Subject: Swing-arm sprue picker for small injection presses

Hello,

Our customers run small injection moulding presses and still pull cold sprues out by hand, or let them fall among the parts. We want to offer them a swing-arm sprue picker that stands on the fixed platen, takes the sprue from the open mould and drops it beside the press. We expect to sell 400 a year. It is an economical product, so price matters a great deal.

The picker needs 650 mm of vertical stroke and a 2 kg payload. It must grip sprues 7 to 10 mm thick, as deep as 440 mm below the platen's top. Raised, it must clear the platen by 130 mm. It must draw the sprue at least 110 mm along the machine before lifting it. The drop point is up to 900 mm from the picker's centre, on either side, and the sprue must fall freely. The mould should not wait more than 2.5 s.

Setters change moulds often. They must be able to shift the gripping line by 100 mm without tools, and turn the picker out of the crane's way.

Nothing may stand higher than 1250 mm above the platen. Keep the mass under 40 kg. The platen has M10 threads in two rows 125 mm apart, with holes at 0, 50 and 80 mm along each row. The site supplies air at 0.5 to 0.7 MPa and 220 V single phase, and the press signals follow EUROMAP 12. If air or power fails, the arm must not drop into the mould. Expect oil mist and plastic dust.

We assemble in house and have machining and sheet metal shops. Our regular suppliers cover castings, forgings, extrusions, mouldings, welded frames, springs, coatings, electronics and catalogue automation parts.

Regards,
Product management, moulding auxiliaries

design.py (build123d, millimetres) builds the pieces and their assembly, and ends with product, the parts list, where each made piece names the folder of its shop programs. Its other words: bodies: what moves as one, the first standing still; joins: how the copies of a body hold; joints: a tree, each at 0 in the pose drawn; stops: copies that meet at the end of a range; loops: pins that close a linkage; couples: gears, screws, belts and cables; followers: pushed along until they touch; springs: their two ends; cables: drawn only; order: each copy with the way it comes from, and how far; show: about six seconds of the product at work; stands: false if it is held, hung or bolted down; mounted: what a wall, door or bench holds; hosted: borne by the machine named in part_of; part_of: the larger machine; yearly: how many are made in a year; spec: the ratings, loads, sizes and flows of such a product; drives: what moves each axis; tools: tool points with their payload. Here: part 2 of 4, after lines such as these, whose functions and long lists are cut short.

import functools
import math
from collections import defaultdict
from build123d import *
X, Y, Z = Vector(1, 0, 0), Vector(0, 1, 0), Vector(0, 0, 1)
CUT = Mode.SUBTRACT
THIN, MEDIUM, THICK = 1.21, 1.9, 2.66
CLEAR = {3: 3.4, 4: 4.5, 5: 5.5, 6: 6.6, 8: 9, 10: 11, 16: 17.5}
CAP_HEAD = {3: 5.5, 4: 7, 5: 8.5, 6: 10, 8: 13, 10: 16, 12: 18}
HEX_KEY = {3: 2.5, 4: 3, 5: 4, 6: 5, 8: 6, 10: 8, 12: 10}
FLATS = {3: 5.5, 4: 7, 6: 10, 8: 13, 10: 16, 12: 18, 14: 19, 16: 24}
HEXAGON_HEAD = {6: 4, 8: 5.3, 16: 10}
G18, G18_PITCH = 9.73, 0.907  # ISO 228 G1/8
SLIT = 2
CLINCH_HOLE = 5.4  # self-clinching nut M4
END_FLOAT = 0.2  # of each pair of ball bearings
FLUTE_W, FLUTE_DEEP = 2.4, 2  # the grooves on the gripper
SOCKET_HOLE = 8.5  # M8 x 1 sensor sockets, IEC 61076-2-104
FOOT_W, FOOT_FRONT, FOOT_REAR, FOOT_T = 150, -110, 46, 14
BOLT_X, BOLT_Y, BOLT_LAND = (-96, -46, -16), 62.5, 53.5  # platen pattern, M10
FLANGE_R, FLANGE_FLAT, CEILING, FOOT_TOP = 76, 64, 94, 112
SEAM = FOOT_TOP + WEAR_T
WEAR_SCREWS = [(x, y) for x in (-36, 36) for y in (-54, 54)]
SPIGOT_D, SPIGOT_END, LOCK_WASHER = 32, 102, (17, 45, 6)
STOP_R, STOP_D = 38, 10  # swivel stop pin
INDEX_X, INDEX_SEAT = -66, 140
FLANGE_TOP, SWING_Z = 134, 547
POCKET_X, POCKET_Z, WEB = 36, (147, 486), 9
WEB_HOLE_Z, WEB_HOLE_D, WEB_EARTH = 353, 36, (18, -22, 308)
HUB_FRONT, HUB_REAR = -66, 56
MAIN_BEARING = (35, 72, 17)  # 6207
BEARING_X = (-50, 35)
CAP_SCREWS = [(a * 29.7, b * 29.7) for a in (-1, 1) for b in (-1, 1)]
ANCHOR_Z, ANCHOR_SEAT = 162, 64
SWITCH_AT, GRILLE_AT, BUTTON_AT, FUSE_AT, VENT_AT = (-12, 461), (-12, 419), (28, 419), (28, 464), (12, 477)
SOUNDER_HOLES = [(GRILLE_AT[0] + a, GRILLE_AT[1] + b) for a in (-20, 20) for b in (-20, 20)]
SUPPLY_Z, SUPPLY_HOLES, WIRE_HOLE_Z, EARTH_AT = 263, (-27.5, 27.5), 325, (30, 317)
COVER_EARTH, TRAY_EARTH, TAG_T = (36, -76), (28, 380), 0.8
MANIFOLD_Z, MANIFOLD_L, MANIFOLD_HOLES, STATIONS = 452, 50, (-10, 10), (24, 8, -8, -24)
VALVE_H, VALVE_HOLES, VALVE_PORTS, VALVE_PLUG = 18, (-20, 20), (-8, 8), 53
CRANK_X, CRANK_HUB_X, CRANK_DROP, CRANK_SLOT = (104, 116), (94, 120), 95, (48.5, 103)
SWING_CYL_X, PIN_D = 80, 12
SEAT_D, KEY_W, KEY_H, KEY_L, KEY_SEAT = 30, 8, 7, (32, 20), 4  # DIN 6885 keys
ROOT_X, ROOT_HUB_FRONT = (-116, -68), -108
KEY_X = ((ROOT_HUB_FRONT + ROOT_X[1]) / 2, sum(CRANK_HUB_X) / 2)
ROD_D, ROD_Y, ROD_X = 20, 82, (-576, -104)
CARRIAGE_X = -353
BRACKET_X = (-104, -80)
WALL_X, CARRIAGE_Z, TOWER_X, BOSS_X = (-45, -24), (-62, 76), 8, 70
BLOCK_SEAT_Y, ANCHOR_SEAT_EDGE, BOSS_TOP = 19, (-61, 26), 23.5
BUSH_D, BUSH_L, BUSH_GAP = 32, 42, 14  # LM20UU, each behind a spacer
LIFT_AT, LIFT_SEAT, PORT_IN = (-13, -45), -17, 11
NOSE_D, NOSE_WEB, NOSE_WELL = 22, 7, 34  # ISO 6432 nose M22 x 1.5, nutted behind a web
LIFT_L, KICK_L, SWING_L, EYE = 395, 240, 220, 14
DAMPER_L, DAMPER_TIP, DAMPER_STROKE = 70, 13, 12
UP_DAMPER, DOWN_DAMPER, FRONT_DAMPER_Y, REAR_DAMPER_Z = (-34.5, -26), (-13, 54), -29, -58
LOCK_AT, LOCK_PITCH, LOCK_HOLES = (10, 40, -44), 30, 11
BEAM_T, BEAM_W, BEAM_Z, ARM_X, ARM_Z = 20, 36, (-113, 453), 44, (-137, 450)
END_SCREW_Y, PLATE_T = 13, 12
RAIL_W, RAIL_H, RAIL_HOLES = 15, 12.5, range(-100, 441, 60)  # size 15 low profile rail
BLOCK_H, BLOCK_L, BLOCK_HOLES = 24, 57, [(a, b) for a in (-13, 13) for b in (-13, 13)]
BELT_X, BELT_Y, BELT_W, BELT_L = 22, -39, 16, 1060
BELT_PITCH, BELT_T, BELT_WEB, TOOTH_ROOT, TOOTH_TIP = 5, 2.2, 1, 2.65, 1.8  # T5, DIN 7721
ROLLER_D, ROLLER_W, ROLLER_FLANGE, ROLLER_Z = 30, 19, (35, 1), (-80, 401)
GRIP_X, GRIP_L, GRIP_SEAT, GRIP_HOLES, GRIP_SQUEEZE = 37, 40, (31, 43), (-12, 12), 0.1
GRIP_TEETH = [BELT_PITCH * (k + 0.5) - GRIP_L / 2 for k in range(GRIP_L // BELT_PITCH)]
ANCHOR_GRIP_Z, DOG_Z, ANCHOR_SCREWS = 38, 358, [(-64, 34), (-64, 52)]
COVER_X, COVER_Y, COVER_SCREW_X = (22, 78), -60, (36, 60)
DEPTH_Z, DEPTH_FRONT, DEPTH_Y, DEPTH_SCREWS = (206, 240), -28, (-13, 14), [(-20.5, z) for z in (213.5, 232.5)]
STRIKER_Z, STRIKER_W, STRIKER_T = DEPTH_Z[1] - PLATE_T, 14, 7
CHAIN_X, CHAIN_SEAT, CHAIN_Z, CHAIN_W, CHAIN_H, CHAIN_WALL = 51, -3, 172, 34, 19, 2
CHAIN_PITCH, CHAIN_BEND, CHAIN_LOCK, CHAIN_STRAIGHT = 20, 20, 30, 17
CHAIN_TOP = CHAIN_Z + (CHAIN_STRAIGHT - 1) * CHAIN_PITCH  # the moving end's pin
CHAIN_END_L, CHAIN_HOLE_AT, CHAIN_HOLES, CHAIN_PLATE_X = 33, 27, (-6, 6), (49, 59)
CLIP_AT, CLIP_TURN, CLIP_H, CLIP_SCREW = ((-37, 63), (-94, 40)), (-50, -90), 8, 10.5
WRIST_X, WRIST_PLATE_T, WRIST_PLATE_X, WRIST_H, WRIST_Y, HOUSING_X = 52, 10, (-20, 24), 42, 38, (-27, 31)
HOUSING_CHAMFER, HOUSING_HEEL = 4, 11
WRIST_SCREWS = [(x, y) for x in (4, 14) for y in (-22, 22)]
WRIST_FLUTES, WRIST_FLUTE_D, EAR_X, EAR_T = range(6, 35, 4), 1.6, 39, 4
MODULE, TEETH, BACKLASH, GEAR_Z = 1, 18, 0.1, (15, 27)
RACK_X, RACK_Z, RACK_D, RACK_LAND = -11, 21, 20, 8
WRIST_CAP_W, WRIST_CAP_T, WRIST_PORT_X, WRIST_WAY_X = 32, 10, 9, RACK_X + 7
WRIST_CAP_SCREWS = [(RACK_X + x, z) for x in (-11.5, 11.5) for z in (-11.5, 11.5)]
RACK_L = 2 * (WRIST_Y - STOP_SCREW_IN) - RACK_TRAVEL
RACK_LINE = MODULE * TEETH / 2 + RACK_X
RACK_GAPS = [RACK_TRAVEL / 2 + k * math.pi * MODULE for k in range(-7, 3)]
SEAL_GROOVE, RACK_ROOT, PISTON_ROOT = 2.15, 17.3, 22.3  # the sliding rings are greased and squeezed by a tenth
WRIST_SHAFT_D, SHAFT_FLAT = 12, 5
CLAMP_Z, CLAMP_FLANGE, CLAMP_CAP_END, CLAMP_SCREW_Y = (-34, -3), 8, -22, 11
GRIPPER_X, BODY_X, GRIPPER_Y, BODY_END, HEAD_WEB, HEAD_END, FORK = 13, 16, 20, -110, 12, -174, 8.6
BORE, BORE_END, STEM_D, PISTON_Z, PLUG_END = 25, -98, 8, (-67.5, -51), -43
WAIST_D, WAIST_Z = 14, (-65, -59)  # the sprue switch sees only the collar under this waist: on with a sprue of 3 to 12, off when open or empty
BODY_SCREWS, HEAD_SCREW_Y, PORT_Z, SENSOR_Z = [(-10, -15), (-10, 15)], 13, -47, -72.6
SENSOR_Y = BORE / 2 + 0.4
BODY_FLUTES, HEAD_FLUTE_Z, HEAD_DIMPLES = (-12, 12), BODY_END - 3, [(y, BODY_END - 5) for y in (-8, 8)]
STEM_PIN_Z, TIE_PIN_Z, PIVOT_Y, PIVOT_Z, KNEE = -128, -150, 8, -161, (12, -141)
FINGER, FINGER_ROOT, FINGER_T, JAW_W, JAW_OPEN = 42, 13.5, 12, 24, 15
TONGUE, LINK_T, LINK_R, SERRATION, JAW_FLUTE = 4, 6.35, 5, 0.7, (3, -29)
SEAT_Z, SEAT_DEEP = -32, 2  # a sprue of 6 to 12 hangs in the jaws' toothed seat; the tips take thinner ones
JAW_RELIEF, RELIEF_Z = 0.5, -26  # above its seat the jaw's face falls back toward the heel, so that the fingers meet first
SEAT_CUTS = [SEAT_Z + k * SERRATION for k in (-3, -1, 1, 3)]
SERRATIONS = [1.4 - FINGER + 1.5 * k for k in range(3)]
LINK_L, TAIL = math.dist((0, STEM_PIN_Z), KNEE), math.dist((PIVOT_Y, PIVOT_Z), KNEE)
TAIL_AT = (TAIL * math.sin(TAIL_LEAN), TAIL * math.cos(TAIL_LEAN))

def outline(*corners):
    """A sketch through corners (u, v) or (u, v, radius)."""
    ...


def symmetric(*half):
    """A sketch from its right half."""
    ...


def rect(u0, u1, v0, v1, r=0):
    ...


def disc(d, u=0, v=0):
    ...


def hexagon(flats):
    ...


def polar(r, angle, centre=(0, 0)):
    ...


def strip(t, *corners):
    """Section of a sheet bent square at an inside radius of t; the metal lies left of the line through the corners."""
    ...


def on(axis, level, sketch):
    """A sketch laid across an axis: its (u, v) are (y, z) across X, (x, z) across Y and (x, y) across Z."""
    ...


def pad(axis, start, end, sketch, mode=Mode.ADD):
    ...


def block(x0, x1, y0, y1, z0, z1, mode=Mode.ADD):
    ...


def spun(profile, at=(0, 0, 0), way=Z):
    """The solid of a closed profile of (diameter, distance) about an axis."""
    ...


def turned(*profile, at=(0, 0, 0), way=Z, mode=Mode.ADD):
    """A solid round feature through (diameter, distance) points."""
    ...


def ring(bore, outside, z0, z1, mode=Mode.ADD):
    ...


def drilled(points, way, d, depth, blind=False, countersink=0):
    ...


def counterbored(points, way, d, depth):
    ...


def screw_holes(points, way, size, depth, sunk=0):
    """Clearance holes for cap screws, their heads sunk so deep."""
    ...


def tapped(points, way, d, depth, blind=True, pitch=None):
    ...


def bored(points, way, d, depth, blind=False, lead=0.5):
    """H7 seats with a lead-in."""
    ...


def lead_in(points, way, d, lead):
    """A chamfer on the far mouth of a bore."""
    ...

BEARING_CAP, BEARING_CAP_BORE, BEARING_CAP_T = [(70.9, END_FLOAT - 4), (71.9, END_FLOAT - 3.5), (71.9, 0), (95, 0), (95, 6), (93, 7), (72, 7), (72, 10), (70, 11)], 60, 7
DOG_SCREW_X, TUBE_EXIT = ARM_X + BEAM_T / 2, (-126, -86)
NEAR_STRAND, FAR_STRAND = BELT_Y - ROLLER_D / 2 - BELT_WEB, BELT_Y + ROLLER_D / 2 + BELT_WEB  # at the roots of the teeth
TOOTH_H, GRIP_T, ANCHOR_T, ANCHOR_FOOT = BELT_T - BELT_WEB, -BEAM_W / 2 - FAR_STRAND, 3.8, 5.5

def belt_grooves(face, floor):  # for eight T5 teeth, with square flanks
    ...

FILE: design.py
def make_belt_anchor():
    outer = NEAR_STRAND - ANCHOR_T
    with BuildPart() as part:
        block(TOWER_X, GRIP_SEAT[1], outer, NEAR_STRAND, -GRIP_L / 2, GRIP_L / 2)
        block(TOWER_X, TOWER_X + ANCHOR_FOOT, -69, outer, ANCHOR_SEAT_EDGE[1] + 2 - ANCHOR_GRIP_Z, GRIP_L / 2)
        belt_grooves(NEAR_STRAND, NEAR_STRAND - TOOTH_H)
        screw_holes([(TOWER_X + ANCHOR_FOOT, y, z - ANCHOR_GRIP_Z) for y, z in ANCHOR_SCREWS], -X, 4, ANCHOR_FOOT)
        drilled([(GRIP_X, outer, z) for z in GRIP_HOLES], Y, CLEAR[4], ANCHOR_T, countersink=9)
    return part.part


def make_belt_dog():
    with BuildPart() as part:
        pad(Y, FAR_STRAND, -BEAM_W / 2, rect(13, ARM_X + BEAM_T, -GRIP_L / 2, GRIP_L / 2, 1))
        block(0, 24, -BEAM_W / 2 - 1.2, 0, -GRIP_L, GRIP_L, CUT)
        belt_grooves(FAR_STRAND, FAR_STRAND + TOOTH_H)
        drilled([(GRIP_X, -BEAM_W / 2, z) for z in GRIP_HOLES], -Y, CLEAR[4], GRIP_T, countersink=9)
        screw_holes([(DOG_SCREW_X, -BEAM_W / 2, z) for z in GRIP_HOLES], -Y, 4, GRIP_T)
    return part.part


CLAMP_HEEL = BELT_WEB - GRIP_SQUEEZE


def make_belt_clamp():  # screwed down on its heel, it keeps the belt's teeth in the grooves of anchor or dog
    with BuildPart() as part:
        pad(Y, -5, CLAMP_HEEL, rect(13, GRIP_SEAT[1], -GRIP_L / 2, GRIP_L / 2, 1))
        block(0, GRIP_SEAT[0], 0, CLAMP_HEEL, -GRIP_L, GRIP_L, CUT)
        tapped([(GRIP_X, CLAMP_HEEL, z) for z in GRIP_HOLES], -Y, 4, 5 + CLAMP_HEEL, blind=False)
    return part.part


def make_arm_cover():
    z0, z1 = BEAM_Z[0] - PLATE_T, BEAM_Z[1] + PLATE_T
    with BuildPart() as part:
        pad(Z, z0, z1, strip(THIN, (COVER_X[0], COVER_Y - THIN), (COVER_X[1], COVER_Y - THIN), (COVER_X[1], -29)))
        for x in COVER_SCREW_X:
            for z in (z0 + PLATE_T / 2, z1 - PLATE_T / 2):
                pad(Y, COVER_Y - THIN, COVER_Y, disc(CLEAR[5], x, z), CUT)
    return part.part


RAIL_HEAD, RAIL_FIT = (-RAIL_H - 0.1, -8.4), RAIL_W / 2 + 0.02


def rail_jaw(side):
    """Half a clamp round the front rail, with a tongue in the rail's waist; the halves meet at their heels."""
    top, neck = RAIL_HEAD
    heel, outside = DEPTH_FRONT + 2, abs(DEPTH_Y[side > 0])
    corners = [(DEPTH_FRONT, 0), (heel, 0), (heel, 0.5), (top, 0.5), (top, RAIL_FIT), (neck, RAIL_FIT), (neck, 6), (-4.6, 6), (-4.6, 8), (-2, 8), (-2, outside), (DEPTH_FRONT, outside)]
    pad(Z, *DEPTH_Z, outline(*[(x, side * y) for x, y in corners]))


def make_depth_stop():
    """Its slim finger lands on the down absorber."""
    (x, y), root, top = DOWN_DAMPER, DEPTH_Y[1], STRIKER_Z + STRIKER_T
    with BuildPart() as part:
        rail_jaw(1)
        pad(X, x - STRIKER_W / 2, x + STRIKER_W / 2, outline((root - 1, DEPTH_Z[1]), (root - 1, DEPTH_Z[0]), (root, DEPTH_Z[0]), (root, STRIKER_Z - 8, 6), (y - 9, STRIKER_Z, 10),
                                                            (y + 4, STRIKER_Z), (y + 4, top, 3), (root, top, 4.5), (root, DEPTH_Z[1])))
        tapped([(u, 0.5, z) for u, z in DEPTH_SCREWS], Y, 6, 8.5)
    return part.part


def make_stop_jaw():
    with BuildPart() as part:
        rail_jaw(-1)
        screw_holes([(x, DEPTH_Y[0], z) for x, z in DEPTH_SCREWS], Y, 6, -DEPTH_Y[0] - 0.5)
    return part.part


def make_chain_plate():
    """An angle on the arm's top end; its upright backs the chain as far as the bend."""
    z = ARM_Z[1]
    with BuildPart() as part:
        pad(X, CHAIN_X - CHAIN_W / 2, CHAIN_X + CHAIN_W / 2, strip(THICK, (CHAIN_SEAT - 19, z), (CHAIN_SEAT, z), (CHAIN_SEAT, CHAIN_TOP + CHAIN_PITCH)))
        fillet(part.edges().filter_by(Axis.Y).group_by(Axis.Z)[-1], 7)
        screw_holes([(x, -END_SCREW_Y, z) for x in CHAIN_PLATE_X], Z, 4, THICK)
        drilled([(CHAIN_X + s, CHAIN_SEAT, CHAIN_TOP - CHAIN_HOLE_AT) for s in CHAIN_HOLES], -Y, CLINCH_HOLE, THICK)
    return part.part


# ---------------------------------------------------------------- wrist and gripper

ARM_AXIS = ARM_X + BEAM_T / 2 - WRIST_X


def make_wrist_plate():
    top, (x0, x1) = WRIST_H + WRIST_PLATE_T, WRIST_PLATE_X
    side = [(x0, WRIST_Y, 2), (x1, WRIST_Y, 2), (x1, 9, 7), (EAR_X + 9, 9, 8)]  # the ear takes the sprue switch's socket
    with BuildPart() as part:
        pad(Z, WRIST_H, top, outline(*side, *[(x, -y, r) for x, y, r in reversed(side)]))
        block(x1, 2 * EAR_X, -WRIST_Y, WRIST_Y, WRIST_H, top - EAR_T, CUT)
        drilled([(EAR_X, 0, top - EAR_T)], Z, SOCKET_HOLE, EAR_T)
        counterbored([(0, 0, WRIST_H)], Z, 18, 1)
        screw_holes([(ARM_AXIS, y, WRIST_H) for y in (-END_SCREW_Y, END_SCREW_Y)], Z, 5, WRIST_PLATE_T, sunk=5.5)
        tapped([(x, y, WRIST_H) for x, y in WRIST_SCREWS], Z, 4, WRIST_PLATE_T, blind=False)
    return part.part


def housing_section():
    """An extrusion with a fluted front, bevelled shoulders and a cut-away heel."""
    (x0, x1), bevel = HOUSING_X, HOUSING_CHAMFER
    shell = outline((x0, 0, 2), (x1 - HOUSING_HEEL, 0, 3), (x1, HOUSING_HEEL, 3), (x1, WRIST_H - bevel, 1), (x1 - bevel, WRIST_H, 1), (x0 + bevel, WRIST_H, 1), (x0, WRIST_H - bevel, 1))
    return shell - [disc(WRIST_FLUTE_D, x0, z) for z in WRIST_FLUTES]


def make_wrist_housing():
    with BuildPart() as part:
        pad(Y, -WRIST_Y, WRIST_Y, housing_section())
        bored([(0, 0, WRIST_H)], -Z, 21, WRIST_H - 3, blind=True, lead=0.3)
        drilled([(0, 0, 3)], -Z, 18, 3)
        for side in (-1, 1):
            counterbored([(RACK_X, side * WRIST_Y, RACK_Z)], Y * -side, 24, 1.2)
            tapped([(x, side * WRIST_Y, RACK_Z + z) for x, z in WRIST_CAP_SCREWS], Y * -side, 3, 7.5)
        bored([(RACK_X, 1.2 - WRIST_Y, RACK_Z)], Y, RACK_D, 2 * WRIST_Y - 1.2)
        lead_in([(RACK_X, WRIST_Y - 1.2, RACK_Z)], -Y, RACK_D, 0.5)
        screw_holes([(x, y, 0) for x, y in WRIST_SCREWS], Z, 4, WRIST_H, sunk=4.5)
    return part.part


def make_wrist_cap():
    """The stop screw in its middle sets the wrist's angle; the air comes in through the boss at its side."""
    half = WRIST_CAP_W / 2
    side = [(RACK_X - half, half, 4), (RACK_X + half, half, 4), (RACK_X + half, 9, 4), (WRIST_PORT_X, 5.5, 1)]
    with BuildPart() as part:
        pad(Y, 0, WRIST_CAP_T, outline(*side, *[(x, -z, r) for x, z, r in reversed(side)]))
        screw_holes([(x, WRIST_CAP_T, z) for x, z in WRIST_CAP_SCREWS], -Y, 3, WRIST_CAP_T)
        tapped([(RACK_X, WRIST_CAP_T, 0)], -Y, 5, WRIST_CAP_T, blind=False)
        drilled([(WRIST_WAY_X, 0, 0)], Y, 3, WRIST_CAP_T / 2 + 1.5, blind=True)
        tapped([(WRIST_PORT_X, WRIST_CAP_T / 2, 0)], -X, 5, 5.5)
        drilled([(WRIST_PORT_X, WRIST_CAP_T / 2, 0)], -X, 2.5, WRIST_PORT_X - WRIST_WAY_X, blind=True)
    return part.part


def seal_groove(d, root, z):
    """Profile points of the groove for a 1.5 O-ring."""
    z0, z1 = z - SEAL_GROOVE / 2, z + SEAL_GROOVE / 2
    return [(d, z0), (root, z0), (root, z1), (d, z1)]


RACK_FIT, RACK_END, RACK_SEAL, RACK_STUD = RACK_D - 0.08, RACK_L / 2 - RACK_LAND, 4.5, (6, 5)
RACK_BACK = RACK_D - 0.7  # only the brass pistons touch the bore
RACK_HALF = [(RACK_BACK, RACK_END), (RACK_STUD[0] + 0.04, RACK_END), (RACK_STUD[0] + 0.04, RACK_END + 4), (RACK_STUD[0] - 1, RACK_END + 4.5)]
RACK = [(d, -z) for d, z in reversed(RACK_HALF)] + RACK_HALF
WRIST_PISTON = [(RACK_FIT, 0), *seal_groove(RACK_FIT, RACK_ROOT, RACK_SEAL), (RACK_FIT, RACK_LAND - 0.8), (RACK_D - 1, RACK_LAND)]


def make_wrist_piston():
    with BuildPart() as part:
        turned(*WRIST_PISTON)
        pad(Z, 0, RACK_STUD[1], disc(RACK_STUD[0]), CUT)
    return part.part


def make_rack():
    slope, gap = math.tan(math.radians(20)), math.pi * MODULE / 4
    tip, root = RACK_LINE - MODULE, RACK_LINE + 1.25 * MODULE
    with BuildPart() as part:
        turned(*RACK)
        block(-RACK_D, tip, -RACK_D, RACK_D, -RACK_END, RACK_END, CUT)
        wide, narrow = gap + MODULE * slope, gap - 1.25 * MODULE * slope
        for z in RACK_GAPS:
            pad(Y, -RACK_D, RACK_D, outline((tip, z - wide), (root, z - narrow), (root, z + narrow), (tip, z + wide)), CUT)
    return part.part


def gear_section():
    pitch = MODULE * TEETH / 2
    base, root, tip = pitch * math.cos(math.radians(20)), pitch - 1.25 * MODULE, pitch + MODULE
    involute = lambda r: math.tan(math.acos(base / r)) - math.acos(base / r)
    half = lambda r: math.degrees((math.pi * MODULE / 2 - BACKLASH) / (2 * pitch) + involute(pitch) - involute(max(r, base)))
    edges = []
    for k in range(TEETH):
        a, step = 360 * k / TEETH, 360 / TEETH
        for side in (-1, 1):
            flank = [polar(r, a + side * half(r)) for r in (root, base, pitch + 0.2, tip)]
            edges += [Edge.make_line(*flank[:2]), Edge.make_three_point_arc(*flank[1:])]
        edges.append(Edge.make_three_point_arc(polar(tip, a - half(tip)), polar(tip, a), polar(tip, a + half(tip))))
        edges.append(Edge.make_three_point_arc(polar(root, a + half(root)), polar(root, a + step / 2), polar(root, a + step - half(root))))
    return Face(Wire(edges))


GEAR_D, PINION_SEAT, UPPER_SEAT = MODULE * (TEETH + 2), 12.01, WRIST_H - 5 - END_FLOAT
PINION = [(11, CLAMP_CAP_END), (11.98, CLAMP_CAP_END + 0.5), (11.98, 2), (PINION_SEAT, 2.5), (PINION_SEAT, 8), (14.5, 8), (14.5, GEAR_Z[0]), (GEAR_D, GEAR_Z[0]), (GEAR_D, GEAR_Z[1]), (14.5, GEAR_Z[1]),
          (14.5, UPPER_SEAT), (PINION_SEAT, UPPER_SEAT), (PINION_SEAT, WRIST_H - 0.5), (11, WRIST_H)]


def make_wrist_pinion():
    with BuildPart() as part:
        turned(*[p for p in PINION if p[1] not in GEAR_Z])
        pad(Z, *GEAR_Z, gear_section())
        block(SHAFT_FLAT, 8, -8, 8, CLAMP_CAP_END, CLAMP_Z[1], CUT)
    return part.part


CLAMP_SCREWS = [(y, (CLAMP_CAP_END + CLAMP_Z[1]) / 2) for y in (-CLAMP_SCREW_Y, CLAMP_SCREW_Y)]


def make_gripper_clamp():
    """An angle: its flange shuts the gripper's cylinder, and its upright bears on the wrist shaft's flat."""
    z0, z1 = CLAMP_Z
    with BuildPart() as part:
        pad(Z, z0, z1, rect(-GRIPPER_X, GRIPPER_X, -GRIPPER_Y, GRIPPER_Y, 1.5))
        pad(Z, z0, z0 + CLAMP_FLANGE, rect(-BODY_X, BODY_X, -GRIPPER_Y, GRIPPER_Y, 1.5))
        block(-GRIPPER_X, SHAFT_FLAT, -GRIPPER_Y, GRIPPER_Y, z0 + CLAMP_FLANGE, z1, CUT)
        screw_holes([(x, y, z0 + CLAMP_FLANGE) for x, y in BODY_SCREWS], -Z, 4, CLAMP_FLANGE, sunk=4.5)
        tapped([(GRIPPER_X, y, z) for y, z in CLAMP_SCREWS], -X, 4, GRIPPER_X - SHAFT_FLAT, blind=False)
    return part.part


def make_clamp_cap():
    """It draws the shaft against the clamp, and stays 1 short of it."""
    r, face = WRIST_SHAFT_D / 2, SHAFT_FLAT - 1
    with BuildPart() as part:
        pad(Z, CLAMP_CAP_END, CLAMP_Z[1], rect(-GRIPPER_X, face, -GRIPPER_Y, GRIPPER_Y, 1.5))
        pad(Z, CLAMP_CAP_END, CLAMP_Z[1], outline((face, r), (-r, r, r), (-r, -r, r), (face, -r)), CUT)
        screw_holes([(-GRIPPER_X, y, z) for y, z in CLAMP_SCREWS], X, 4, GRIPPER_X + face, sunk=4.5)
    return part.part


def make_gripper_body():
    """The port opens into the plug's wider bore, so the piston's seal passes clear of it."""
    top, mouth = CLAMP_Z[0], PORT_Z - 3
    with BuildPart() as part:
        block(-BODY_X, BODY_X, -GRIPPER_Y, GRIPPER_Y, BODY_END, top)
        counterbored([(0, 0, top)], -Z, PLUG_BORE + 3, 2)
        bored([(0, 0, top - 2)], -Z, PLUG_BORE, top - 2 - mouth, blind=True)
        bored([(0, 0, mouth)], -Z, BORE, mouth - BORE_END, blind=True, lead=0.4)
        bored([(0, 0, BORE_END)], -Z, STEM_D, BORE_END - BODY_END, lead=0)
        tapped([(x, y, top) for x, y in BODY_SCREWS], -Z, 4, 11)
        tapped([(0, y, BODY_END) for y in (-HEAD_SCREW_Y, HEAD_SCREW_Y)], Z, 4, 8.5)  # they end under the bore's floor
        tapped([(0, GRIPPER_Y, PORT_Z)], -Y, 5, 13, blind=False)
        tapped([(0, GRIPPER_Y, SENSOR_Z)], -Y, 5, 13, blind=False, pitch=0.5)
        drilled([(0, GRIPPER_Y, BORE_END + 4)], -Y, 2.5, 13)
        for side in (-1, 1):
            for y in BODY_FLUTES:
                block(side * BODY_X, side * (BODY_X - FLUTE_DEEP), y - FLUTE_W / 2, y + FLUTE_W / 2, BODY_END, top, CUT)
    return part.part


PLUG_SEAL, PISTON_SEAL, PISTON_FIT = PLUG_END + 3.5, PISTON_Z[1] - 4, BORE - 0.1
PLUG_BORE, PLUG_FIT, PLUG_ROOT = BORE + 1, PISTON_FIT + 1, 23.5
PLUG = [(BORE, PLUG_END), (PLUG_FIT, PLUG_END + 0.8), *seal_groove(PLUG_FIT, PLUG_ROOT, PLUG_SEAL), (PLUG_FIT, CLAMP_Z[0] - 2), (PLUG_BORE + 2.6, CLAMP_Z[0] - 2), (PLUG_BORE + 2.6, CLAMP_Z[0])]
STEM_END, TONGUE_TOP = STEM_PIN_Z - 5, STEM_PIN_Z + 6
PILOT_D, PILOT_END = 13, PISTON_Z[0] - 3  # centres the spring, out of the sprue switch's reach
PISTON = [(STEM_D - 1, STEM_END), (STEM_D - 0.08, STEM_END + 0.5), (STEM_D - 0.08, PILOT_END), (PILOT_D - 1, PILOT_END), (PILOT_D, PILOT_END + 0.5),
          (PILOT_D, PISTON_Z[0]), (BORE - 0.7, PISTON_Z[0]), (PISTON_FIT, PISTON_Z[0] + 0.3),
          (PISTON_FIT, WAIST_Z[0]), (WAIST_D, WAIST_Z[0]), (WAIST_D, WAIST_Z[1]), (PISTON_FIT, WAIST_Z[1]),
          *seal_groove(PISTON_FIT, PISTON_ROOT, PISTON_SEAL), (PISTON_FIT, PISTON_Z[1] - 0.3), (BORE - 0.7, PISTON_Z[1]), (8, PISTON_Z[1]), (8, PLUG_END)]


def make_gripper_plug():
    with BuildPart() as part:
        turned(*PLUG)
    return part.part


def make_gripper_piston():
    with BuildPart() as part:
        turned(*PISTON)
        for side in (-1, 1):
            block(side * TONGUE / 2, side * STEM_D, -STEM_D, STEM_D, STEM_END, TONGUE_TOP, CUT)
        bored([(TONGUE / 2, 0, STEM_PIN_Z)], -X, 3.98, TONGUE, lead=0.3)
    return part.part


SPRING_D, SPRING_WIRE, SPRING_L = 16, 1.3, PISTON_Z[0] - BORE_END


def make_gripper_spring():
    return make_ring(SPRING_D - 2 * SPRING_WIRE, SPRING_D, SPRING_L)


def make_gripper_head():
    with BuildPart() as part:
        pad(X, -GRIPPER_X, GRIPPER_X, symmetric((GRIPPER_Y, HEAD_END, GRIPPER_Y), (GRIPPER_Y, BODY_END)))
        block(-FORK, FORK, -30, 30, HEAD_END, BODY_END - HEAD_WEB, CUT)
        for side in (-1, 1):
            block(-GRIPPER_X, GRIPPER_X, side * (GRIPPER_Y - FLUTE_DEEP), side * GRIPPER_Y, HEAD_FLUTE_Z - SLIT / 2, HEAD_FLUTE_Z + SLIT / 2, CUT)
        drilled([(0, 0, BODY_END)], -Z, STEM_D + 1, HEAD_WEB)
        screw_holes([(0, y, BODY_END) for y in (-HEAD_SCREW_Y, HEAD_SCREW_Y)], -Z, 4, HEAD_WEB)
        bored([(GRIPPER_X, y, z) for y, z in ((-PIVOT_Y, PIVOT_Z), (PIVOT_Y, PIVOT_Z), (0, TIE_PIN_Z))], -X, 3.98, 2 * GRIPPER_X, lead=0.3)
        drilled([(GRIPPER_X, 0, STEM_PIN_Z)], -X, 4.5, GRIPPER_X - FORK)  # the stem's pin goes in here
        drilled([(-GRIPPER_X, y, z) for y, z in HEAD_DIMPLES], X, 3, 2, blind=True)
    return part.part


def make_toggle_link():
    with BuildPart() as part:
        pad(Z, 0, LINK_T, rect(-LINK_R, LINK_L + LINK_R, -LINK_R, LINK_R, LINK_R))
        bored([(x, 0, LINK_T) for x in (0, LINK_L)], -Z, 4.03, LINK_T, lead=0)
    return part.part


def make_jaw():
    """Drawn shut, about its pivot: a stubby finger, a heel that fills the fork, and the knee for the link."""
    y, z = TAIL_AT
    face, back = -PIVOT_Y, FINGER_T - PIVOT_Y
    with BuildPart() as part:
        pad(X, -JAW_W / 2, JAW_W / 2, outline((face, -FINGER), (back, -FINGER, 1.5), (back, -10, 6), (15, 3, 3.5), (3.5, 9, 4.2), (y + 8, z - 1, 5), (y - 1.5, z + 8, 5), (face + JAW_RELIEF, 1, 8), (face, RELIEF_Z)))
        for side in (-1, 1):
            block(side * (FORK - 0.1), side * JAW_W, -20, 20, -FINGER_ROOT, 30, CUT)
        block(TONGUE / 2, JAW_W, -20, 20, z - LINK_R - 2, 30, CUT)
        for cuts, deep in ((SERRATIONS, SERRATION), (SEAT_CUTS, SEAT_DEEP + SERRATION)):
            for s in cuts:
                pad(X, -JAW_W, JAW_W, outline((face, s - deep), (face + deep, s), (face, s + deep)), CUT)
        block(-JAW_W, JAW_W, JAW_FLUTE[0], 20, JAW_FLUTE[1] - FLUTE_W / 2, JAW_FLUTE[1] + FLUTE_W / 2, CUT)
        bored([(FORK - 0.1, 0, 0)], -X, 4.03, 2 * FORK - 0.2, lead=0.3)
        bored([(TONGUE / 2, y, z)], -X, 3.98, TONGUE / 2 + FORK - 0.1, lead=0.3)
    return part.part


# ---------------------------------------------------------------- standard parts

def shank(d, length):
    tip = min(0.12 * d, 0.6)
    return (d - 2 * tip, -length), (d, tip - length)


def make_cap_screw(d, length):
    with BuildPart() as part:
        turned(*shank(d, length), (d, 0), (CAP_HEAD[d], 0), (CAP_HEAD[d], 0.9 * d), (CAP_HEAD[d] - 0.17 * d, d))
        pad(Z, 0.45 * d, d, hexagon(HEX_KEY[d]), CUT)
    return part.part


def make_button_screw(d, length):
    with BuildPart() as part:
        turned(*shank(d, length), (d, 0), (1.9 * d, 0), (1.9 * d, 0.08 * d), (1.72 * d, 0.22 * d), (0.9 * d, 0.55 * d))
        pad(Z, 0.2 * d, d, hexagon({3: 2, 4: 2.5, 5: 3}[d]), CUT)
    return part.part


def make_countersunk_screw(d, length):
    with BuildPart() as part:
        turned(*shank(d, length), (d, -0.62 * d), (2.24 * d, 0))
        pad(Z, -0.44 * d, 0, hexagon({4: 2.5, 5: 3}[d]), CUT)
    return part.part


def make_set_screw(d, length):
    with BuildPart() as part:
        turned(*shank(d, length), (d, 0))
        pad(Z, -2.3, 0, hexagon(d / 2), CUT)
    return part.part


def make_hexagon_bolt(d, length):
    with BuildPart() as part:
        turned(*shank(d, length), (d, 0))
        pad(Z, 0, HEXAGON_HEAD[d], hexagon(FLATS[d]))
    return part.part


def make_nut(d, flats, height):
    with BuildPart() as part:
        pad(Z, 0, height, hexagon(flats) - disc(d))
    return part.part


def make_locknut(d, height, collar):
    with BuildPart() as part:
        pad(Z, 0, height, hexagon(FLATS[d]) - disc(d))
        ring(d, 0.9 * FLATS[d], height, height + collar)
    return part.part


def make_seal_nut():
    with BuildPart() as part:
        ring(5, 12, 0, 2)
        pad(Z, 2, 7, hexagon(10) - disc(5))
    return part.part


def make_clinch_nut():
    with BuildPart() as part:
        ring(4, CLINCH_HOLE, -0.9, 0)
        ring(4, 7.9, 0, 2)
    return part.part


def make_ring(bore, outside, height):
    """Washers, shims, standoffs, and the room that a spring takes."""
    with BuildPart() as part:
        ring(bore, outside, 0, height)
    return part.part


def make_bearing_ring(seat, race, width):
    row = [(race, 0.25 * width), (race + 0.3 * width, 0.3 * width), (race + 0.3 * width, 0.7 * width), (race, 0.75 * width)]
    play = 0.03 * (seat > race)
    with BuildPart() as part:
        add(spun([(seat, width), (seat, 0), (race, 0), *[(d, z + math.copysign(play, z - width / 2)) for d, z in row], (race, width)]))
    return part.part


def make_dowel(d, length):
    with BuildPart() as part:
        turned((0.8 * d, 0), (d, 0.1 * d), (d, length - 0.1 * d), (0.8 * d, length))
    return part.part


def make_o_ring(bore):
    with BuildPart() as part:
        Torus(bore / 2 + 0.75, 0.75)
    return part.part


def make_e_clip():
    with BuildPart() as part:
        pad(Z, 0, 1.1, disc(18.5) - disc(9) - rect(0, 10, -3.8, 3.8))
    return part.part


def make_key(length):
    with BuildPart() as part:
        pad(Z, 0, KEY_H, rect(0.1 - length / 2, length / 2 - 0.1, -KEY_W / 2, KEY_W / 2, KEY_W / 2))
    return part.part


def make_shaft_locknut():
    with BuildPart() as part:
        add(spun([(35, 0), (44, 0), (52, 2.3), (52, 8), (35, 8)]))
        with PolarLocations(26, 4):
            Box(4, 5, 20, mode=CUT)
    return part.part


def make_nose_nut():
    with BuildPart() as part:
        ring(NOSE_D, 30, 0, 6)
        with PolarLocations(15, 4):
            Box(3, 4, 20, mode=CUT)
    return part.part


def make_ball_bushing():
    with BuildPart() as part:
        ring(ROD_D + 0.02, BUSH_D, 0, BUSH_L)
        for z in (5.75, BUSH_L - 7.35):
            ring(30.5, BUSH_D + 1, z, z + 1.6, CUT)
    return part.part


def rail_section(play=0.0):
    w = RAIL_W / 2 + play
    return symmetric((w, -play), (w, 4.5 + play), (w - 2, 4.5 + play), (w - 2, 8.5 - play), (w, 8.5 - play), (w, RAIL_H + play, 1))


def make_profile_rail():
    with BuildPart() as part:
        pad(Z, BEAM_Z[0] + 0.5, BEAM_Z[1] - 0.5, rail_section())
        screw_holes([(0, RAIL_H, z) for z in RAIL_HOLES], -Y, 3, RAIL_H, sunk=5)
    return part.part


def make_rail_block():
    with BuildPart() as part:
        pad(Z, -20, 20, rect(-17, 17, 4.5, BLOCK_H))
        pad(Z, -BLOCK_L / 2, BLOCK_L / 2, rect(-16.5, 16.5, 4.5, BLOCK_H - 0.5, 1))
        pad(Z, -BLOCK_L, BLOCK_L, rail_section(0.03), CUT)
        for x, z in BLOCK_HOLES:
            pad(Y, BLOCK_H - 6.5, BLOCK_H, disc(4, x, z), CUT)
    return part.part


def make_timing_belt():
    """T5, run teeth outward over flanged rollers."""
    r, (z0, z1) = ROLLER_D / 2, ROLLER_Z
    span, first = z1 - z0, (DOG_Z + GRIP_TEETH[0] - z0) % BELT_PITCH
    tooth = ((-TOOTH_ROOT / 2, BELT_WEB), (-TOOTH_TIP / 2, BELT_T), (TOOTH_TIP / 2, BELT_T), (TOOTH_ROOT / 2, BELT_WEB))
    run = [(first + middle + s, r + h) for middle in range(0, BELT_L // 2, BELT_PITCH) for s, h in tooth]
    half = [(y, s - span / 2) if s < span else polar(y, 180 * (s - span) / (BELT_L / 2 - span), (0, span / 2)) for s, y in run]
    teeth = outline(*[(side * y, side * z + (z0 + z1) / 2) for side in (1, -1) for y, z in half])
    with BuildPart() as part:
        pad(X, -BELT_W / 2, BELT_W / 2, teeth - rect(-r, r, z0 - r, z1 + r, r))
    return part.part


def chain_link(eye=True, pin=True):
    """Eyes at z = 0, pins one pitch on; +y is the closed outside of the bend. An end link has a screw plate in place of one joint."""
    r, half, inside, lap, play = CHAIN_H / 2, CHAIN_W / 2, 12, 14.5, 0.1
    z0, z1 = 3 if eye else CHAIN_PITCH - CHAIN_END_L, CHAIN_PITCH - 3 if pin else CHAIN_END_L
    with BuildPart() as part:
        for side in (-1, 1):
            block(side * inside, side * half, -r, r, z0, z1)
            if eye:
                pad(X, side * inside, side * (lap + play), disc(CHAIN_H + 4 * play), CUT)
                pad(X, side * (lap + play), side * half, outline((r, z0), (-r, z0), (-r, -r, r), (r, -r, r)))
                pad(X, side * lap, side * half, disc(5 + 2 * play), CUT)
            if pin:
                pad(X, side * (lap - play), side * half, disc(CHAIN_H + 4 * play, 0, CHAIN_PITCH), CUT)
                pad(X, side * inside, side * (lap - play), outline((-r, z1), (r, z1), (r, CHAIN_PITCH + r, r), (-r, CHAIN_PITCH + r, r)))
                pad(X, side * (lap - play), side * half, disc(5, 0, CHAIN_PITCH))
        block(2 * play - inside, inside - 2 * play, r - CHAIN_WALL, r, 0.3 if eye else z0, CHAIN_PITCH - 0.3 if pin else z1)
        block(-inside, inside, r - CHAIN_WALL, r, 6.5 if eye else z0, z1)
        if eye and pin:
            block(-inside, inside, -r, CHAIN_WALL - r, 6.5, z1)
        else:
            for x in CHAIN_HOLES:
                pad(Y, 0, r, disc(CLEAR[4], x, CHAIN_HOLE_AT if eye else CHAIN_PITCH - CHAIN_HOLE_AT), CUT)
    return part.part


def make_chain_link():
    return chain_link()


def make_chain_fixed_end():
    return chain_link(eye=False)


def make_chain_moving_end():
    return chain_link(pin=False)


def make_clamp_lever():
    with BuildPart() as part:
        turned(*shank(6, 35), (6, 0), (12, 0), (12, 7), (17, 7), (16, 28, 2), (8, 28), (8, 31))
        loft([on(X, 3, rect(-6.5, 6.5, 13, 27, 3)), on(X, 40, rect(-4.5, 4.5, 29, 37, 3)), on(X, 66, rect(-6, 6, 36, 44, 3))], ruled=True)
    return part.part


def make_plunger_body():
    with BuildPart() as part:
        turned((12, -20), (12, 0))
        pad(Z, 0, 4, hexagon(14))
        turned((6.1, -20), (6.1, -16), (9, -16), (9, -7), (6.1, -7), (6.1, 4), mode=CUT)
    return part.part


def make_plunger_pin():
    tip = FOOT_TOP + 0.5 - INDEX_SEAT
    with BuildPart() as part:
        turned((5, tip), (6, tip + 0.5), (6, -16), (8.8, -16), (8.8, -13), (6, -13), (6, 4), (10, 4), (10, 16, 2))
        with Locations(Pos(0, 0, 12) * Rot(0, -48, 0) * Pos(-15, 0, 0)):
            Torus(15, 1.2)
    return part.part


def make_absorber_body():
    with BuildPart() as part:
        turned((10, -DAMPER_L), (12, 4 - DAMPER_L), (14, 5 - DAMPER_L), (14, 0))
        turned((9, -15 - DAMPER_STROKE), (9, -8), (4.1, -8), (4.1, 0), mode=CUT)
    return part.part


def make_absorber_plunger():
    with BuildPart() as part:
        turned((8.9, -14 - DAMPER_STROKE), (8.9, -8 - DAMPER_STROKE), (4, -8 - DAMPER_STROKE), (4, 0), (14, 0), (14, DAMPER_TIP, 3))
    return part.part


# ---------------------------------------------------------------- air parts

CAP_L = 24
BARREL = {25: (29, 33, 10), 40: (43, 45, 16)}  # by bore: tube, end caps, rod


def port_face(bore):
    return BARREL[bore][1] / 2 - 1.5

def cylinder_barrel(bore, length):
    """A round-body cylinder: the rod leaves at z = 0 toward -z, and both G1/8 ports face +x."""
    tube, cap, rod = BARREL[bore]
    with BuildPart() as part:
        turned((cap, 0, 1), (cap, CAP_L), (tube, CAP_L + 1), (tube, length - CAP_L - 1), (cap, length - CAP_L), (cap, length, 1))
        if bore == 40:
            pad(Y, -8, 8, outline((-12, length), (12, length), (12, length + EYE + 12, 12), (-12, length + EYE + 12, 12)) - disc(PIN_D + 0.02, 0, length + EYE))
        else:
            turned((NOSE_D - 2, -15), (NOSE_D, -14), (NOSE_D, 0))
            ring(10, 18, length, length + 2)
        turned((rod + 0.1, -15), (rod + 0.1, CAP_L), (bore, CAP_L), (bore, length - CAP_L), mode=CUT)
        for z, room in ((PORT_IN, CAP_L), (length - PORT_IN, length - CAP_L)):
            pad(X, port_face(bore), cap, rect(-10, 10, z - 9, z + 9), CUT)
            pad(X, port_face(bore) - 8, cap, disc(G18, 0, z), CUT)
            pad(Z, z, room, disc(3, port_face(bore) - 7.5), CUT)
    return part.part


def cylinder_rod(bore, length, stroke, out):
    rod, thread = BARREL[bore][2], 12 if bore == 40 else 10
    neck = [(thread, -out), (rod, -out)] if rod > thread else []
    with BuildPart() as part:
        turned(*shank(thread, out + 22), *neck, (rod, CAP_L + stroke), (bore - 0.1, CAP_L + stroke), (bore - 0.1, length - CAP_L))
    return part.part


JOINT_L, JOINT_SOCKET, ROD_END_L = 35, 16, 50
CRANK_PIN_AT = Vector(SWING_CYL_X, -CRANK_SLOT[0], SWING_Z - CRANK_DROP)
ANCHOR_AT = Vector(SWING_CYL_X, 0, ANCHOR_Z)
SWING_OUT = (CRANK_PIN_AT - ANCHOR_AT).length - EYE - SWING_L - ROD_END_L - 6
KICK_OUT = WALL_X[0] - BRACKET_X[0] - JOINT_L - 7
LIFT_OUT = LIFT_SEAT - BEAM_Z[0] - JOINT_L - 7


def make_rod_end():
    with BuildPart() as part:
        pad(Y, -6, 6, disc(32))
        pad(Y, -8, 8, disc(17))
        turned((12, 10), (17.5, 20), (17.5, 42), (21, 43), (21, ROD_END_L))
        pad(Y, -8, 8, disc(PIN_D + 0.02), CUT)
        pad(Z, ROD_END_L - 22, ROD_END_L, disc(12), CUT)
    return part.part


def make_floating_joint():
    with BuildPart() as part:
        turned(*shank(10, 20), (10, 0), (22, 0), (22, 20, 2), (14, 20), (14, 21))
        pad(Z, 21, JOINT_L, hexagon(17))
        pad(Z, JOINT_L - JOINT_SOCKET, JOINT_L, disc(10), CUT)
    return part.part


ELBOW_AT = (20, 0, 11)


def make_flow_valve():
    with BuildPart() as part:
        turned((G18, -6), (G18, 0), (12, 0), (12, 4), (14, 4), (14, 18))
        pad(Z, 18, 22, hexagon(11))
        turned((4, 22), (4, 24), (9, 24), (9, 26), (4, 26), (4, 29), (9, 29), (9, 34))
        pad(X, 0, ELBOW_AT[0], disc(11.5, 0, ELBOW_AT[2]))
        pad(Z, -6, 13, disc(4), CUT)
        turned((3, 0), (3, 16), (6, 16), (6, ELBOW_AT[0]), at=(0, 0, ELBOW_AT[2]), way=X, mode=CUT)
    return part.part


FITTING_H, EXTENSION_L, TEE_H, TEE_AT = 14, 16, 20, (16, 0, 12)


def make_straight_fitting(tube):
    with BuildPart() as part:
        turned((G18, -6), (G18, 0), (tube + 5, 0), (tube + 5, FITTING_H))
        pad(Z, 0, 9, hexagon(12))
        turned((tube - 2, -6), (tube - 2, 10), (tube, 10), (tube, FITTING_H), mode=CUT)
    return part.part


def make_port_extension():
    with BuildPart() as part:
        turned((G18, -6), (G18, 0))
        pad(Z, 0, EXTENSION_L, hexagon(13))
        turned((5, -6), (5, EXTENSION_L - 8), (G18, EXTENSION_L - 8), (G18, EXTENSION_L), mode=CUT)
    return part.part


def make_tee_fitting():
    with BuildPart() as part:
        turned((G18, -6), (G18, 0), (11.5, 0), (11.5, TEE_H))
        pad(Z, 0, 5, hexagon(12))
        pad(X, 0, TEE_AT[0], disc(10.5, 0, TEE_AT[2]))
        turned((3.5, -6), (3.5, TEE_H - 4), (4, TEE_H - 4), (4, TEE_H), mode=CUT)
        turned((3, 0), (3, 12), (6, 12), (6, TEE_AT[0]), at=(0, 0, TEE_AT[2]), way=X, mode=CUT)
    return part.part


def make_port_plug():
    with BuildPart() as part:
        turned((G18, -6), (G18, 0), (13, 0), (13, 2.5))
        pad(Z, -2, 2.5, hexagon(5), CUT)
    return part.part


SMALL_ELBOW_AT = (14, 0, 8)


def make_small_elbow():
    with BuildPart() as part:
        turned((5, -4), (5, 0), (9, 0), (9, 13), (3, 13), (3, 17), (7, 17), (7, 21))
        pad(X, 0, SMALL_ELBOW_AT[0], disc(8, 0, SMALL_ELBOW_AT[2]))
        pad(Z, -4, 9, disc(2.2), CUT)
        turned((2, 0), (2, 11), (4, 11), (4, SMALL_ELBOW_AT[0]), at=(0, 0, SMALL_ELBOW_AT[2]), way=X, mode=CUT)
    return part.part


LOCK_STROKE = 8


def make_lock_cylinder():
    with BuildPart() as part:
        turned((12, -14), (12, 0), (19, 0), (19, 36, 1))
        pad(Z, 4, 12, hexagon(19.5))
        pad(X, 0, 18, disc(8, 0, 17))
        turned((8.1, -14), (8.1, 18), (16, 18), (16, 24 + LOCK_STROKE), (4.1, 24 + LOCK_STROKE), (4.1, 36), mode=CUT)
        turned((2.4, 6), (2.4, 15), (4, 15), (4, 18), at=(0, 0, 17), way=X, mode=CUT)
    return part.part


def make_lock_pin():
    tip = BEAM_W / 2 + 1.5 - LOCK_AT[1]
    with BuildPart() as part:
        turned((6, tip), (8, tip + 1), (8, 18 + LOCK_STROKE), (15.9, 18 + LOCK_STROKE), (15.9, 24 + LOCK_STROKE), (4, 24 + LOCK_STROKE), (4, 50))
        with Locations(Pos(0, 0, 56) * Rot(90, 0, 0)):
            Torus(9, 0.8)
    return part.part


def make_manifold():
    end = MANIFOLD_L / 2
    with BuildPart() as part:
        block(-34, 34, 0, 20, -end, end)
        for x in MANIFOLD_HOLES:
            pad(Y, 0, 8, disc(4, x, 0), CUT)
        for x in STATIONS:
            for z in VALVE_HOLES:
                pad(Y, 11, 20, disc(3, x, z), CUT)
        turned((G18, -end), (G18, 8 - end), (7, 8 - end), (7, end - 8), (G18, end - 8), (G18, end), at=(0, 9, 0), mode=CUT)
    return part.part


def make_double_solenoid_valve():
    with BuildPart() as part:
        block(-7.5, 7.5, 0, VALVE_H, -62, 62)
        for z in (VALVE_PLUG, -VALVE_PLUG):
            block(-4, 4, VALVE_H, VALVE_H + 4, z - 5, z + 5)
        for z in VALVE_PORTS:
            pad(Y, VALVE_H - 8, VALVE_H, disc(G18, 0, z), CUT)
        for z in VALVE_HOLES:
            pad(Y, 0, VALVE_H, disc(3.2, 0, z), CUT)
    return part.part


LOCK_OUTLET, LOCK_COIL = (0, 12, 45), (-11, 0, 58)


def make_solenoid_valve():  # the drop lock's
    with BuildPart() as part:
        turned((G18, -6), (G18, 0))
        pad(Z, 0, 14, hexagon(13))
        block(-7, 7, -7, 7, 14, 64)
        pad(Y, 7, LOCK_OUTLET[1], disc(9, 0, LOCK_OUTLET[2]))
        pad(X, -7, LOCK_COIL[0], rect(-4, 4, LOCK_COIL[2] - 5, LOCK_COIL[2] + 5))
        pad(Z, -6, LOCK_OUTLET[2] + 2, disc(3), CUT)
        turned((2, 0), (2, 8), (4, 8), (4, LOCK_OUTLET[1]), at=(0, 0, LOCK_OUTLET[2]), way=Y, mode=CUT)
    return part.part


DUMP_OUTLET, DUMP_COIL = (0, 18, 23), (0, -52, 23)


def make_dump_valve():
    with BuildPart() as part:
        turned((G18, -6), (G18, 0))
        pad(Z, 0, 8, hexagon(14))
        pad(Y, -22, DUMP_OUTLET[1], rect(-15, 15, 8, 38, 3))
        pad(Y, DUMP_COIL[1], -22, rect(-8, 8, 13, 33, 2))
        pad(Z, -6, DUMP_OUTLET[2] + 4, disc(6), CUT)
        turned((G18, 0), (G18, 8), (5, 8), (5, DUMP_OUTLET[1]), at=DUMP_OUTLET, way=-Y, mode=CUT)
    return part.part


PRESSURE_SWITCH_L = 34


def make_pressure_switch():
    with BuildPart() as part:
        turned((G18, -6), (G18, 0), (13, 0), (13, 6), (17, 6), (17, PRESSURE_SWITCH_L, 2))
        pad(Z, 0, 6, hexagon(14))
    return part.part


def make_filter_regulator():
    with BuildPart() as part:
        pad(Z, -36, 0, rect(-20, 20, -20, 20, 5))
        turned((8, -118), (8, -106), (34, -102, 10), (36, -36), (30, -36), (30, 11), (26, 11), (25, 40, 3))
        turned((12, 18), (12, 22), (28, 22), (28, 34, 2), at=(0, 0, -19), way=Y)
        turned((G18, -20), (G18, -12), (6, -12), (6, 12), (G18, 12), (G18, 20), at=(0, 0, -18), way=X, mode=CUT)
        turned((G18, -20), (G18, -12), (3, -12), (3, 0), at=(0, 0, -18), way=Y, mode=CUT)
    return part.part


def make_tube_clip():
    with BuildPart() as part:
        pad(Y, -5, 5, outline((-8, 0), (-6, 0), (-6, 6, 3), (6, 6, 3), (6, 0), (CLIP_SCREW + 4, 0), (CLIP_SCREW + 4, CLIP_H), (-8, CLIP_H, 4)))
        pad(Z, 0, CLIP_H, disc(CLEAR[4], CLIP_SCREW), CUT)
    return part.part


def make_cable_tie(tube):
    """Round a barrel and the 6 mm tube that lies on its +x side."""
    def loop(t):
        a = math.degrees(math.acos((tube / 2 - 3) / (tube / 2 + 3)))
        big, small = ([polar(r + t, b, centre) for b in angles] for r, centre, angles in ((tube / 2, (0, 0), (a, 180, -a)), (3, (tube / 2 + 3, 0), (-a, 0, a))))
        return Face(Wire([Edge.make_three_point_arc(*big), Edge.make_line(big[2], small[0]), Edge.make_three_point_arc(*small), Edge.make_line(small[2], big[0])]))

    with BuildPart() as part:
        pad(Z, -2.2, 2.2, loop(1.1) - loop(0))
        block(tube / 2 + 6.3, tube / 2 + 10, -2.5, 2.5, -3, 3)
    return part.part


# ---------------------------------------------------------------- electric parts

def make_reed_switch():
    with BuildPart() as part:
        block(0, 6, -3, 3, -11, 11)
    return part.part


def make_switch_band(tube):
    def loop(t):
        r, corner = tube / 2 + t, (tube / 2 + 6 + t, 3 + t / 2)
        a = math.degrees(math.atan2(corner[1], corner[0]) + math.acos(r / math.hypot(*corner)))
        arc = Edge.make_three_point_arc(polar(r, a), polar(r, 180), polar(r, -a))
        return Face(Wire([arc, *Wire.make_polygon([polar(r, -a), (corner[0], -corner[1]), corner, polar(r, a)], close=False).edges()]))

    with BuildPart() as part:
        pad(Z, -3, 3, loop(0.4) - loop(0))
    return part.part


def make_sprue_switch():
    with BuildPart() as part:
        turned((5, 0), (5, 24), (4, 26))
        pad(Z, GRIPPER_Y - SENSOR_Y, GRIPPER_Y - SENSOR_Y + 2.6, hexagon(7))
    return part.part


ARM_SWITCH_L, PLUG_L, PLUG_ON, SOCKET_BACK = 45, 28, 6, 14


def make_arm_switch():
    with BuildPart() as part:
        turned((7, 0), (8, 0.5), (8, ARM_SWITCH_L))
    return part.part


def make_sensor_socket():
    with BuildPart() as part:
        turned((6, -SOCKET_BACK), (6, -10), (8, -10), (8, 0), (12, 0), (12, 3), (8, 3), (8, 4 + PLUG_ON))
    return part.part


def make_sensor_plug():
    with BuildPart() as part:
        turned((10, 0), (10, 10), (9, 10), (8, 22), (5, PLUG_L))
        pad(Z, 0, PLUG_ON, disc(8), CUT)
    return part.part


GLAND_H, COLLAR_H = 28, 26


def make_conduit_collar():
    with BuildPart() as part:
        turned((35, 0), (41, 3), (41, COLLAR_H - 8), (37, COLLAR_H))
        turned((26, 0), (26, COLLAR_H - 8), (34.5, COLLAR_H - 8), (34.5, COLLAR_H), mode=CUT)
    return part.part


def make_gland(thread, flats, bore, height):
    with BuildPart() as part:
        turned((thread, -9), (thread, 0), (flats - 1, 0), (flats - 1, height, 3))
        pad(Z, 0, height * 0.6, hexagon(flats))
        pad(Z, -9, height, disc(bore), CUT)
    return part.part


def make_pendant_socket():
    with BuildPart() as part:
        turned((12, -14), (12, -9), (16, -9), (16, 0), (19, 0), (19, 2), (15, 2), (15, 8))
        pad(Z, 0, 8, disc(12.5), CUT)
    return part.part


def make_grommet(hole, wall):
    with BuildPart() as part:
        ring(hole - 4, hole + 5, -1.5, wall + 1.5)
        ring(hole, hole + 6, 0, wall, CUT)
    return part.part


SUPPLY_TERMINALS = {"L": -18, "N": -9, "E": 0, "0V": 9, "24V": 18}


def make_power_supply():
    with BuildPart() as part:
        block(-25.5, 25.5, -39, 27, 0, 28)
        block(-25.5, 25.5, 27, 39, 0, 16)
        for x in SUPPLY_TERMINALS.values():
            pad(Z, 16, 18, disc(6, x, 33))
        for y in SUPPLY_HOLES:
            pad(Z, 0, 5.5, disc(3, 0, y), CUT)
    return part.part


def make_rocker_switch():
    with BuildPart() as part:
        pad(Z, 0, 2, rect(-12.5, 12.5, -15.5, 15.5, 1.5))
        pad(X, -9, 9, outline((-12, 2), (12, 2), (12, 6.5), (0, 3.5), (-12, 3)))
        block(-10.9, 10.9, -13.9, 13.9, -14, 0)
        pad(X, -4, 4, symmetric((14.5, -THIN), (13, -8)))
        for x in (-5, 5):
            for y in (-6, 6):
                block(x - 2.4, x + 2.4, y - 0.4, y + 0.4, -20, -14)
    return part.part


def make_stop_button():
    with BuildPart() as part:
        turned((14, -20), (14, -12), (16, -12), (16, 0), (22, 0), (22, 3), (15, 3), (15, 6), (20, 6), (20, 12, 4))
    return part.part


def make_fuse_holder():
    with BuildPart() as part:
        turned((9, -24), (9, -10), (12, -10), (12, 0), (14, 0), (13, 4))
        block(-4, 4, -0.5, 0.5, 3, 4, CUT)
    return part.part


def make_sounder():
    with BuildPart() as part:
        pad(Z, -6, 0, rect(-24, 24, -24, 24, 4))
        pad(Z, -15, -6, disc(42))
        pad(Z, -2, 0, disc(45), CUT)
        for x, z in SOUNDER_HOLES:
            pad(Z, -6, 0, disc(3, x - GRILLE_AT[0], z - GRILLE_AT[1]), CUT)
    return part.part


# ---------------------------------------------------------------- where each copy goes, in the order of assembly

PLACES, BODIES, ORDER = defaultdict(list), defaultdict(list), []
PLATEN = Pos(0, 0, 30 - FOOT_T)  # the platen's face: its bolts end at z = 0
BASE, FRAME, CARRIAGE = Location(), Pos(0, 0, SWING_Z), Pos(CARRIAGE_X, 0, SWING_Z)
WRIST = CARRIAGE * Pos(WRIST_X, 0, ARM_Z[0] - WRIST_PLATE_T - WRIST_H)


def at(point, z=Z, x=None):
    return Plane(point, x_dir=x or (Y if abs(z.X) > 0.9 else X), z_dir=z).location


def copy(body, piece, *places):
    """Enters copies of a piece on a body, and gives their names."""
    names = [f"{piece}-{len(PLACES[piece]) + k + 1}" for k in range(len(places))]
    PLACES[piece] += [PLATEN * place for place in places]
    BODIES[body] += names
    return names


def put(names, *moves):
    """One step of the order; the moves lead from the place outward."""
    if len(moves) > 1:
        ORDER.append({"put": names, "path": [tuple(m) for m in moves]})
    else:
        ORDER.append({"put": names, **({"from": tuple(moves[0].normalized()), "travel": moves[0].length} if moves else {})})


def fit(body, piece, place, *moves):
    names = copy(body, piece, place)
    put(names, *moves)
    return names[0]


def axis_of(place, way=Z):
    return (place * Pos(way)).position - place.position


def screws(body, piece, frame, points, way, travel=None):
    """Screws whose heads bear at the points, driven along way."""
    places = [frame * at(p, -way) for p in points]
    names = copy(body, piece, *places)
    put(names, axis_of(places[0]) * (travel or float(piece.rpartition("x")[2]) + 15))
    return names


def begin_group():
    ORDER.append(None)


def end_group(name, *moves):
    start = len(ORDER) - 1 - ORDER[::-1].index(None)
    ORDER[start:] = [{"group": name, "steps": ORDER[start + 1:]}]
    put([f"@{name}"], *moves)


def bearing(size, inner, outer, place, *moves):
    put(copy(inner, f"Bearing {size} inner ring", place) + copy(outer, f"Bearing {size} outer ring", place), *moves)


def absorber(joint, body, place, nut_at, out, way):
    """A shock absorber whose front face is at the place, with its plunger so far out, and its locknut."""
    put(copy(body, "Absorber body", place) + copy(joint, "Absorber plunger", place * Pos(0, 0, out)), axis_of(place) * 90 * way)
    fit(body, "Absorber nut", place * Pos(0, 0, nut_at), axis_of(place) * (DAMPER_TIP + out - nut_at + 20))


def port(place, bore, z, toward):
    return place * at((port_face(bore), 0, z), X, toward)


def flow_valve(body, place):
    fit(body, "Flow valve", place, axis_of(place) * 40)


def earth_stud(place, wall):
    """A screw of its own through a sheet, with a toothed terminal on bare metal and a locknut on the side that the place faces."""
    screws("pedestal", "Earth screw M4x10", place, [(0, 0, -wall)], Z)
    fit("pedestal", "Earth tag", place, axis_of(place) * 15)
    fit("pedestal", "Locknut M4", place * Pos(0, 0, TAG_T), axis_of(place) * 15)


def strap(body, piece, *places, how="tied"):
    ORDER.append({"put": copy(body, piece, *places), "in_place": how})


def reed_switch(body, bore, place):
    fit(body, "Reed switch", place * Pos(BARREL[bore][0] / 2, 0, 0), axis_of(place, X) * 30)
    strap(body, f"Switch band {bore}", place, how="opened")


def sensor_socket(body, place, wall, aside):
    """A socket through a wall, with the plug of a switch's own lead on the side that the place faces."""
    out = axis_of(place) * 20
    fit(body, "Sensor socket", place, out)
    fit(body, "Sensor nut", place * at((0, 0, -wall), -Z), -out)
    fit(body, "Sensor plug", place * Pos(0, 0, 4), out / 2, aside)


def conduit_gland(body, place):
    put(copy(body, "Conduit gland", place) + copy(body, "Conduit collar", place * Pos(0, 0, GLAND_H)), Z * 40)


# Screws without a locknut are set with threadlocker

# Base
fit("foot", "Foot", BASE)
fit("foot", "Swivel plate", Pos(0, 0, FOOT_TOP), Z * 40)
screws("foot", "Countersunk screw M5x12", BASE, [(x, y, SEAM - 0.3) for x, y in WEAR_SCREWS], -Z)
screws("foot", "Platen bolt M10x30", BASE, [(BOLT_X[0], -BOLT_Y, FOOT_T), (BOLT_X[1], BOLT_Y, FOOT_T)], -Z)
begin_group()
fit("pedestal", "Pedestal", BASE)
fit("pedestal", "Swivel stop pin", Pos(STOP_R, 0, SEAM - 4.3), -Z * 40)
fit("pedestal", "Web grommet", at((0, -WEB / 2, WEB_HOLE_Z), Y), -Y * 70)
fit("pedestal", "Earth tag", at(WEB_EARTH, -Y), -Y * 60)
screws("pedestal", "Earth screw M4x10", at(WEB_EARTH, -Y), [(0, 0, TAG_T)], -Z, 70)
end_group("pedestal", Z * 60)
fit("pedestal", "Washer M16", Pos(0, 0, CEILING - LOCK_WASHER[2]), -Z * 130)
fit("pedestal", "Lock bolt", at((0, 0, CEILING - LOCK_WASHER[2]), -Z), -Z * 170)
INDEX = Pos(INDEX_X, 0, INDEX_SEAT)
put(copy("pedestal", "Plunger body", INDEX * Rot(0, 0, 30)) + copy("index pin", "Plunger pin", INDEX), Z * 40, -X * 80)

# Swing
begin_group()
fit("frame", "Swing shaft", FRAME * at((0, 0, 0), X, -Z))
for x, way in zip(BEARING_X, (-X, X)):
    bearing(6207, "frame", "pedestal", FRAME * at((x, 0, 0), X), way * 110)
fit("frame", "Shaft locknut", FRAME * at((BEARING_X[1] + MAIN_BEARING[2], 0, 0), X), X * 90)
end_group("swing shaft", X * 220)
fit("pedestal", "Bearing cap", FRAME * at((HUB_REAR, 0, 0), X), X * 90)
screws("pedestal", "Cap screw M4x16", FRAME, [(HUB_REAR + BEARING_CAP_T, y, z) for y, z in CAP_SCREWS], -X)
fit("frame", "Shaft spacer", FRAME * at((ROOT_X[1], 0, 0), X), -X * 70)
for piece, x in zip(("Root key", "Crank key"), KEY_X):
    fit("frame", piece, FRAME * at((x, 0, KEY_SEAT - SEAT_D / 2), -Z), -Z * 30)
fit("pedestal", "Anchor pin", at((ANCHOR_SEAT, 0, ANCHOR_Z), X), X * 60)
SWING_WAY = (CRANK_PIN_AT - ANCHOR_AT).normalized()
SWING_CYL = at(ANCHOR_AT + SWING_WAY * (SWING_L + EYE), -SWING_WAY, SWING_WAY.cross(X))
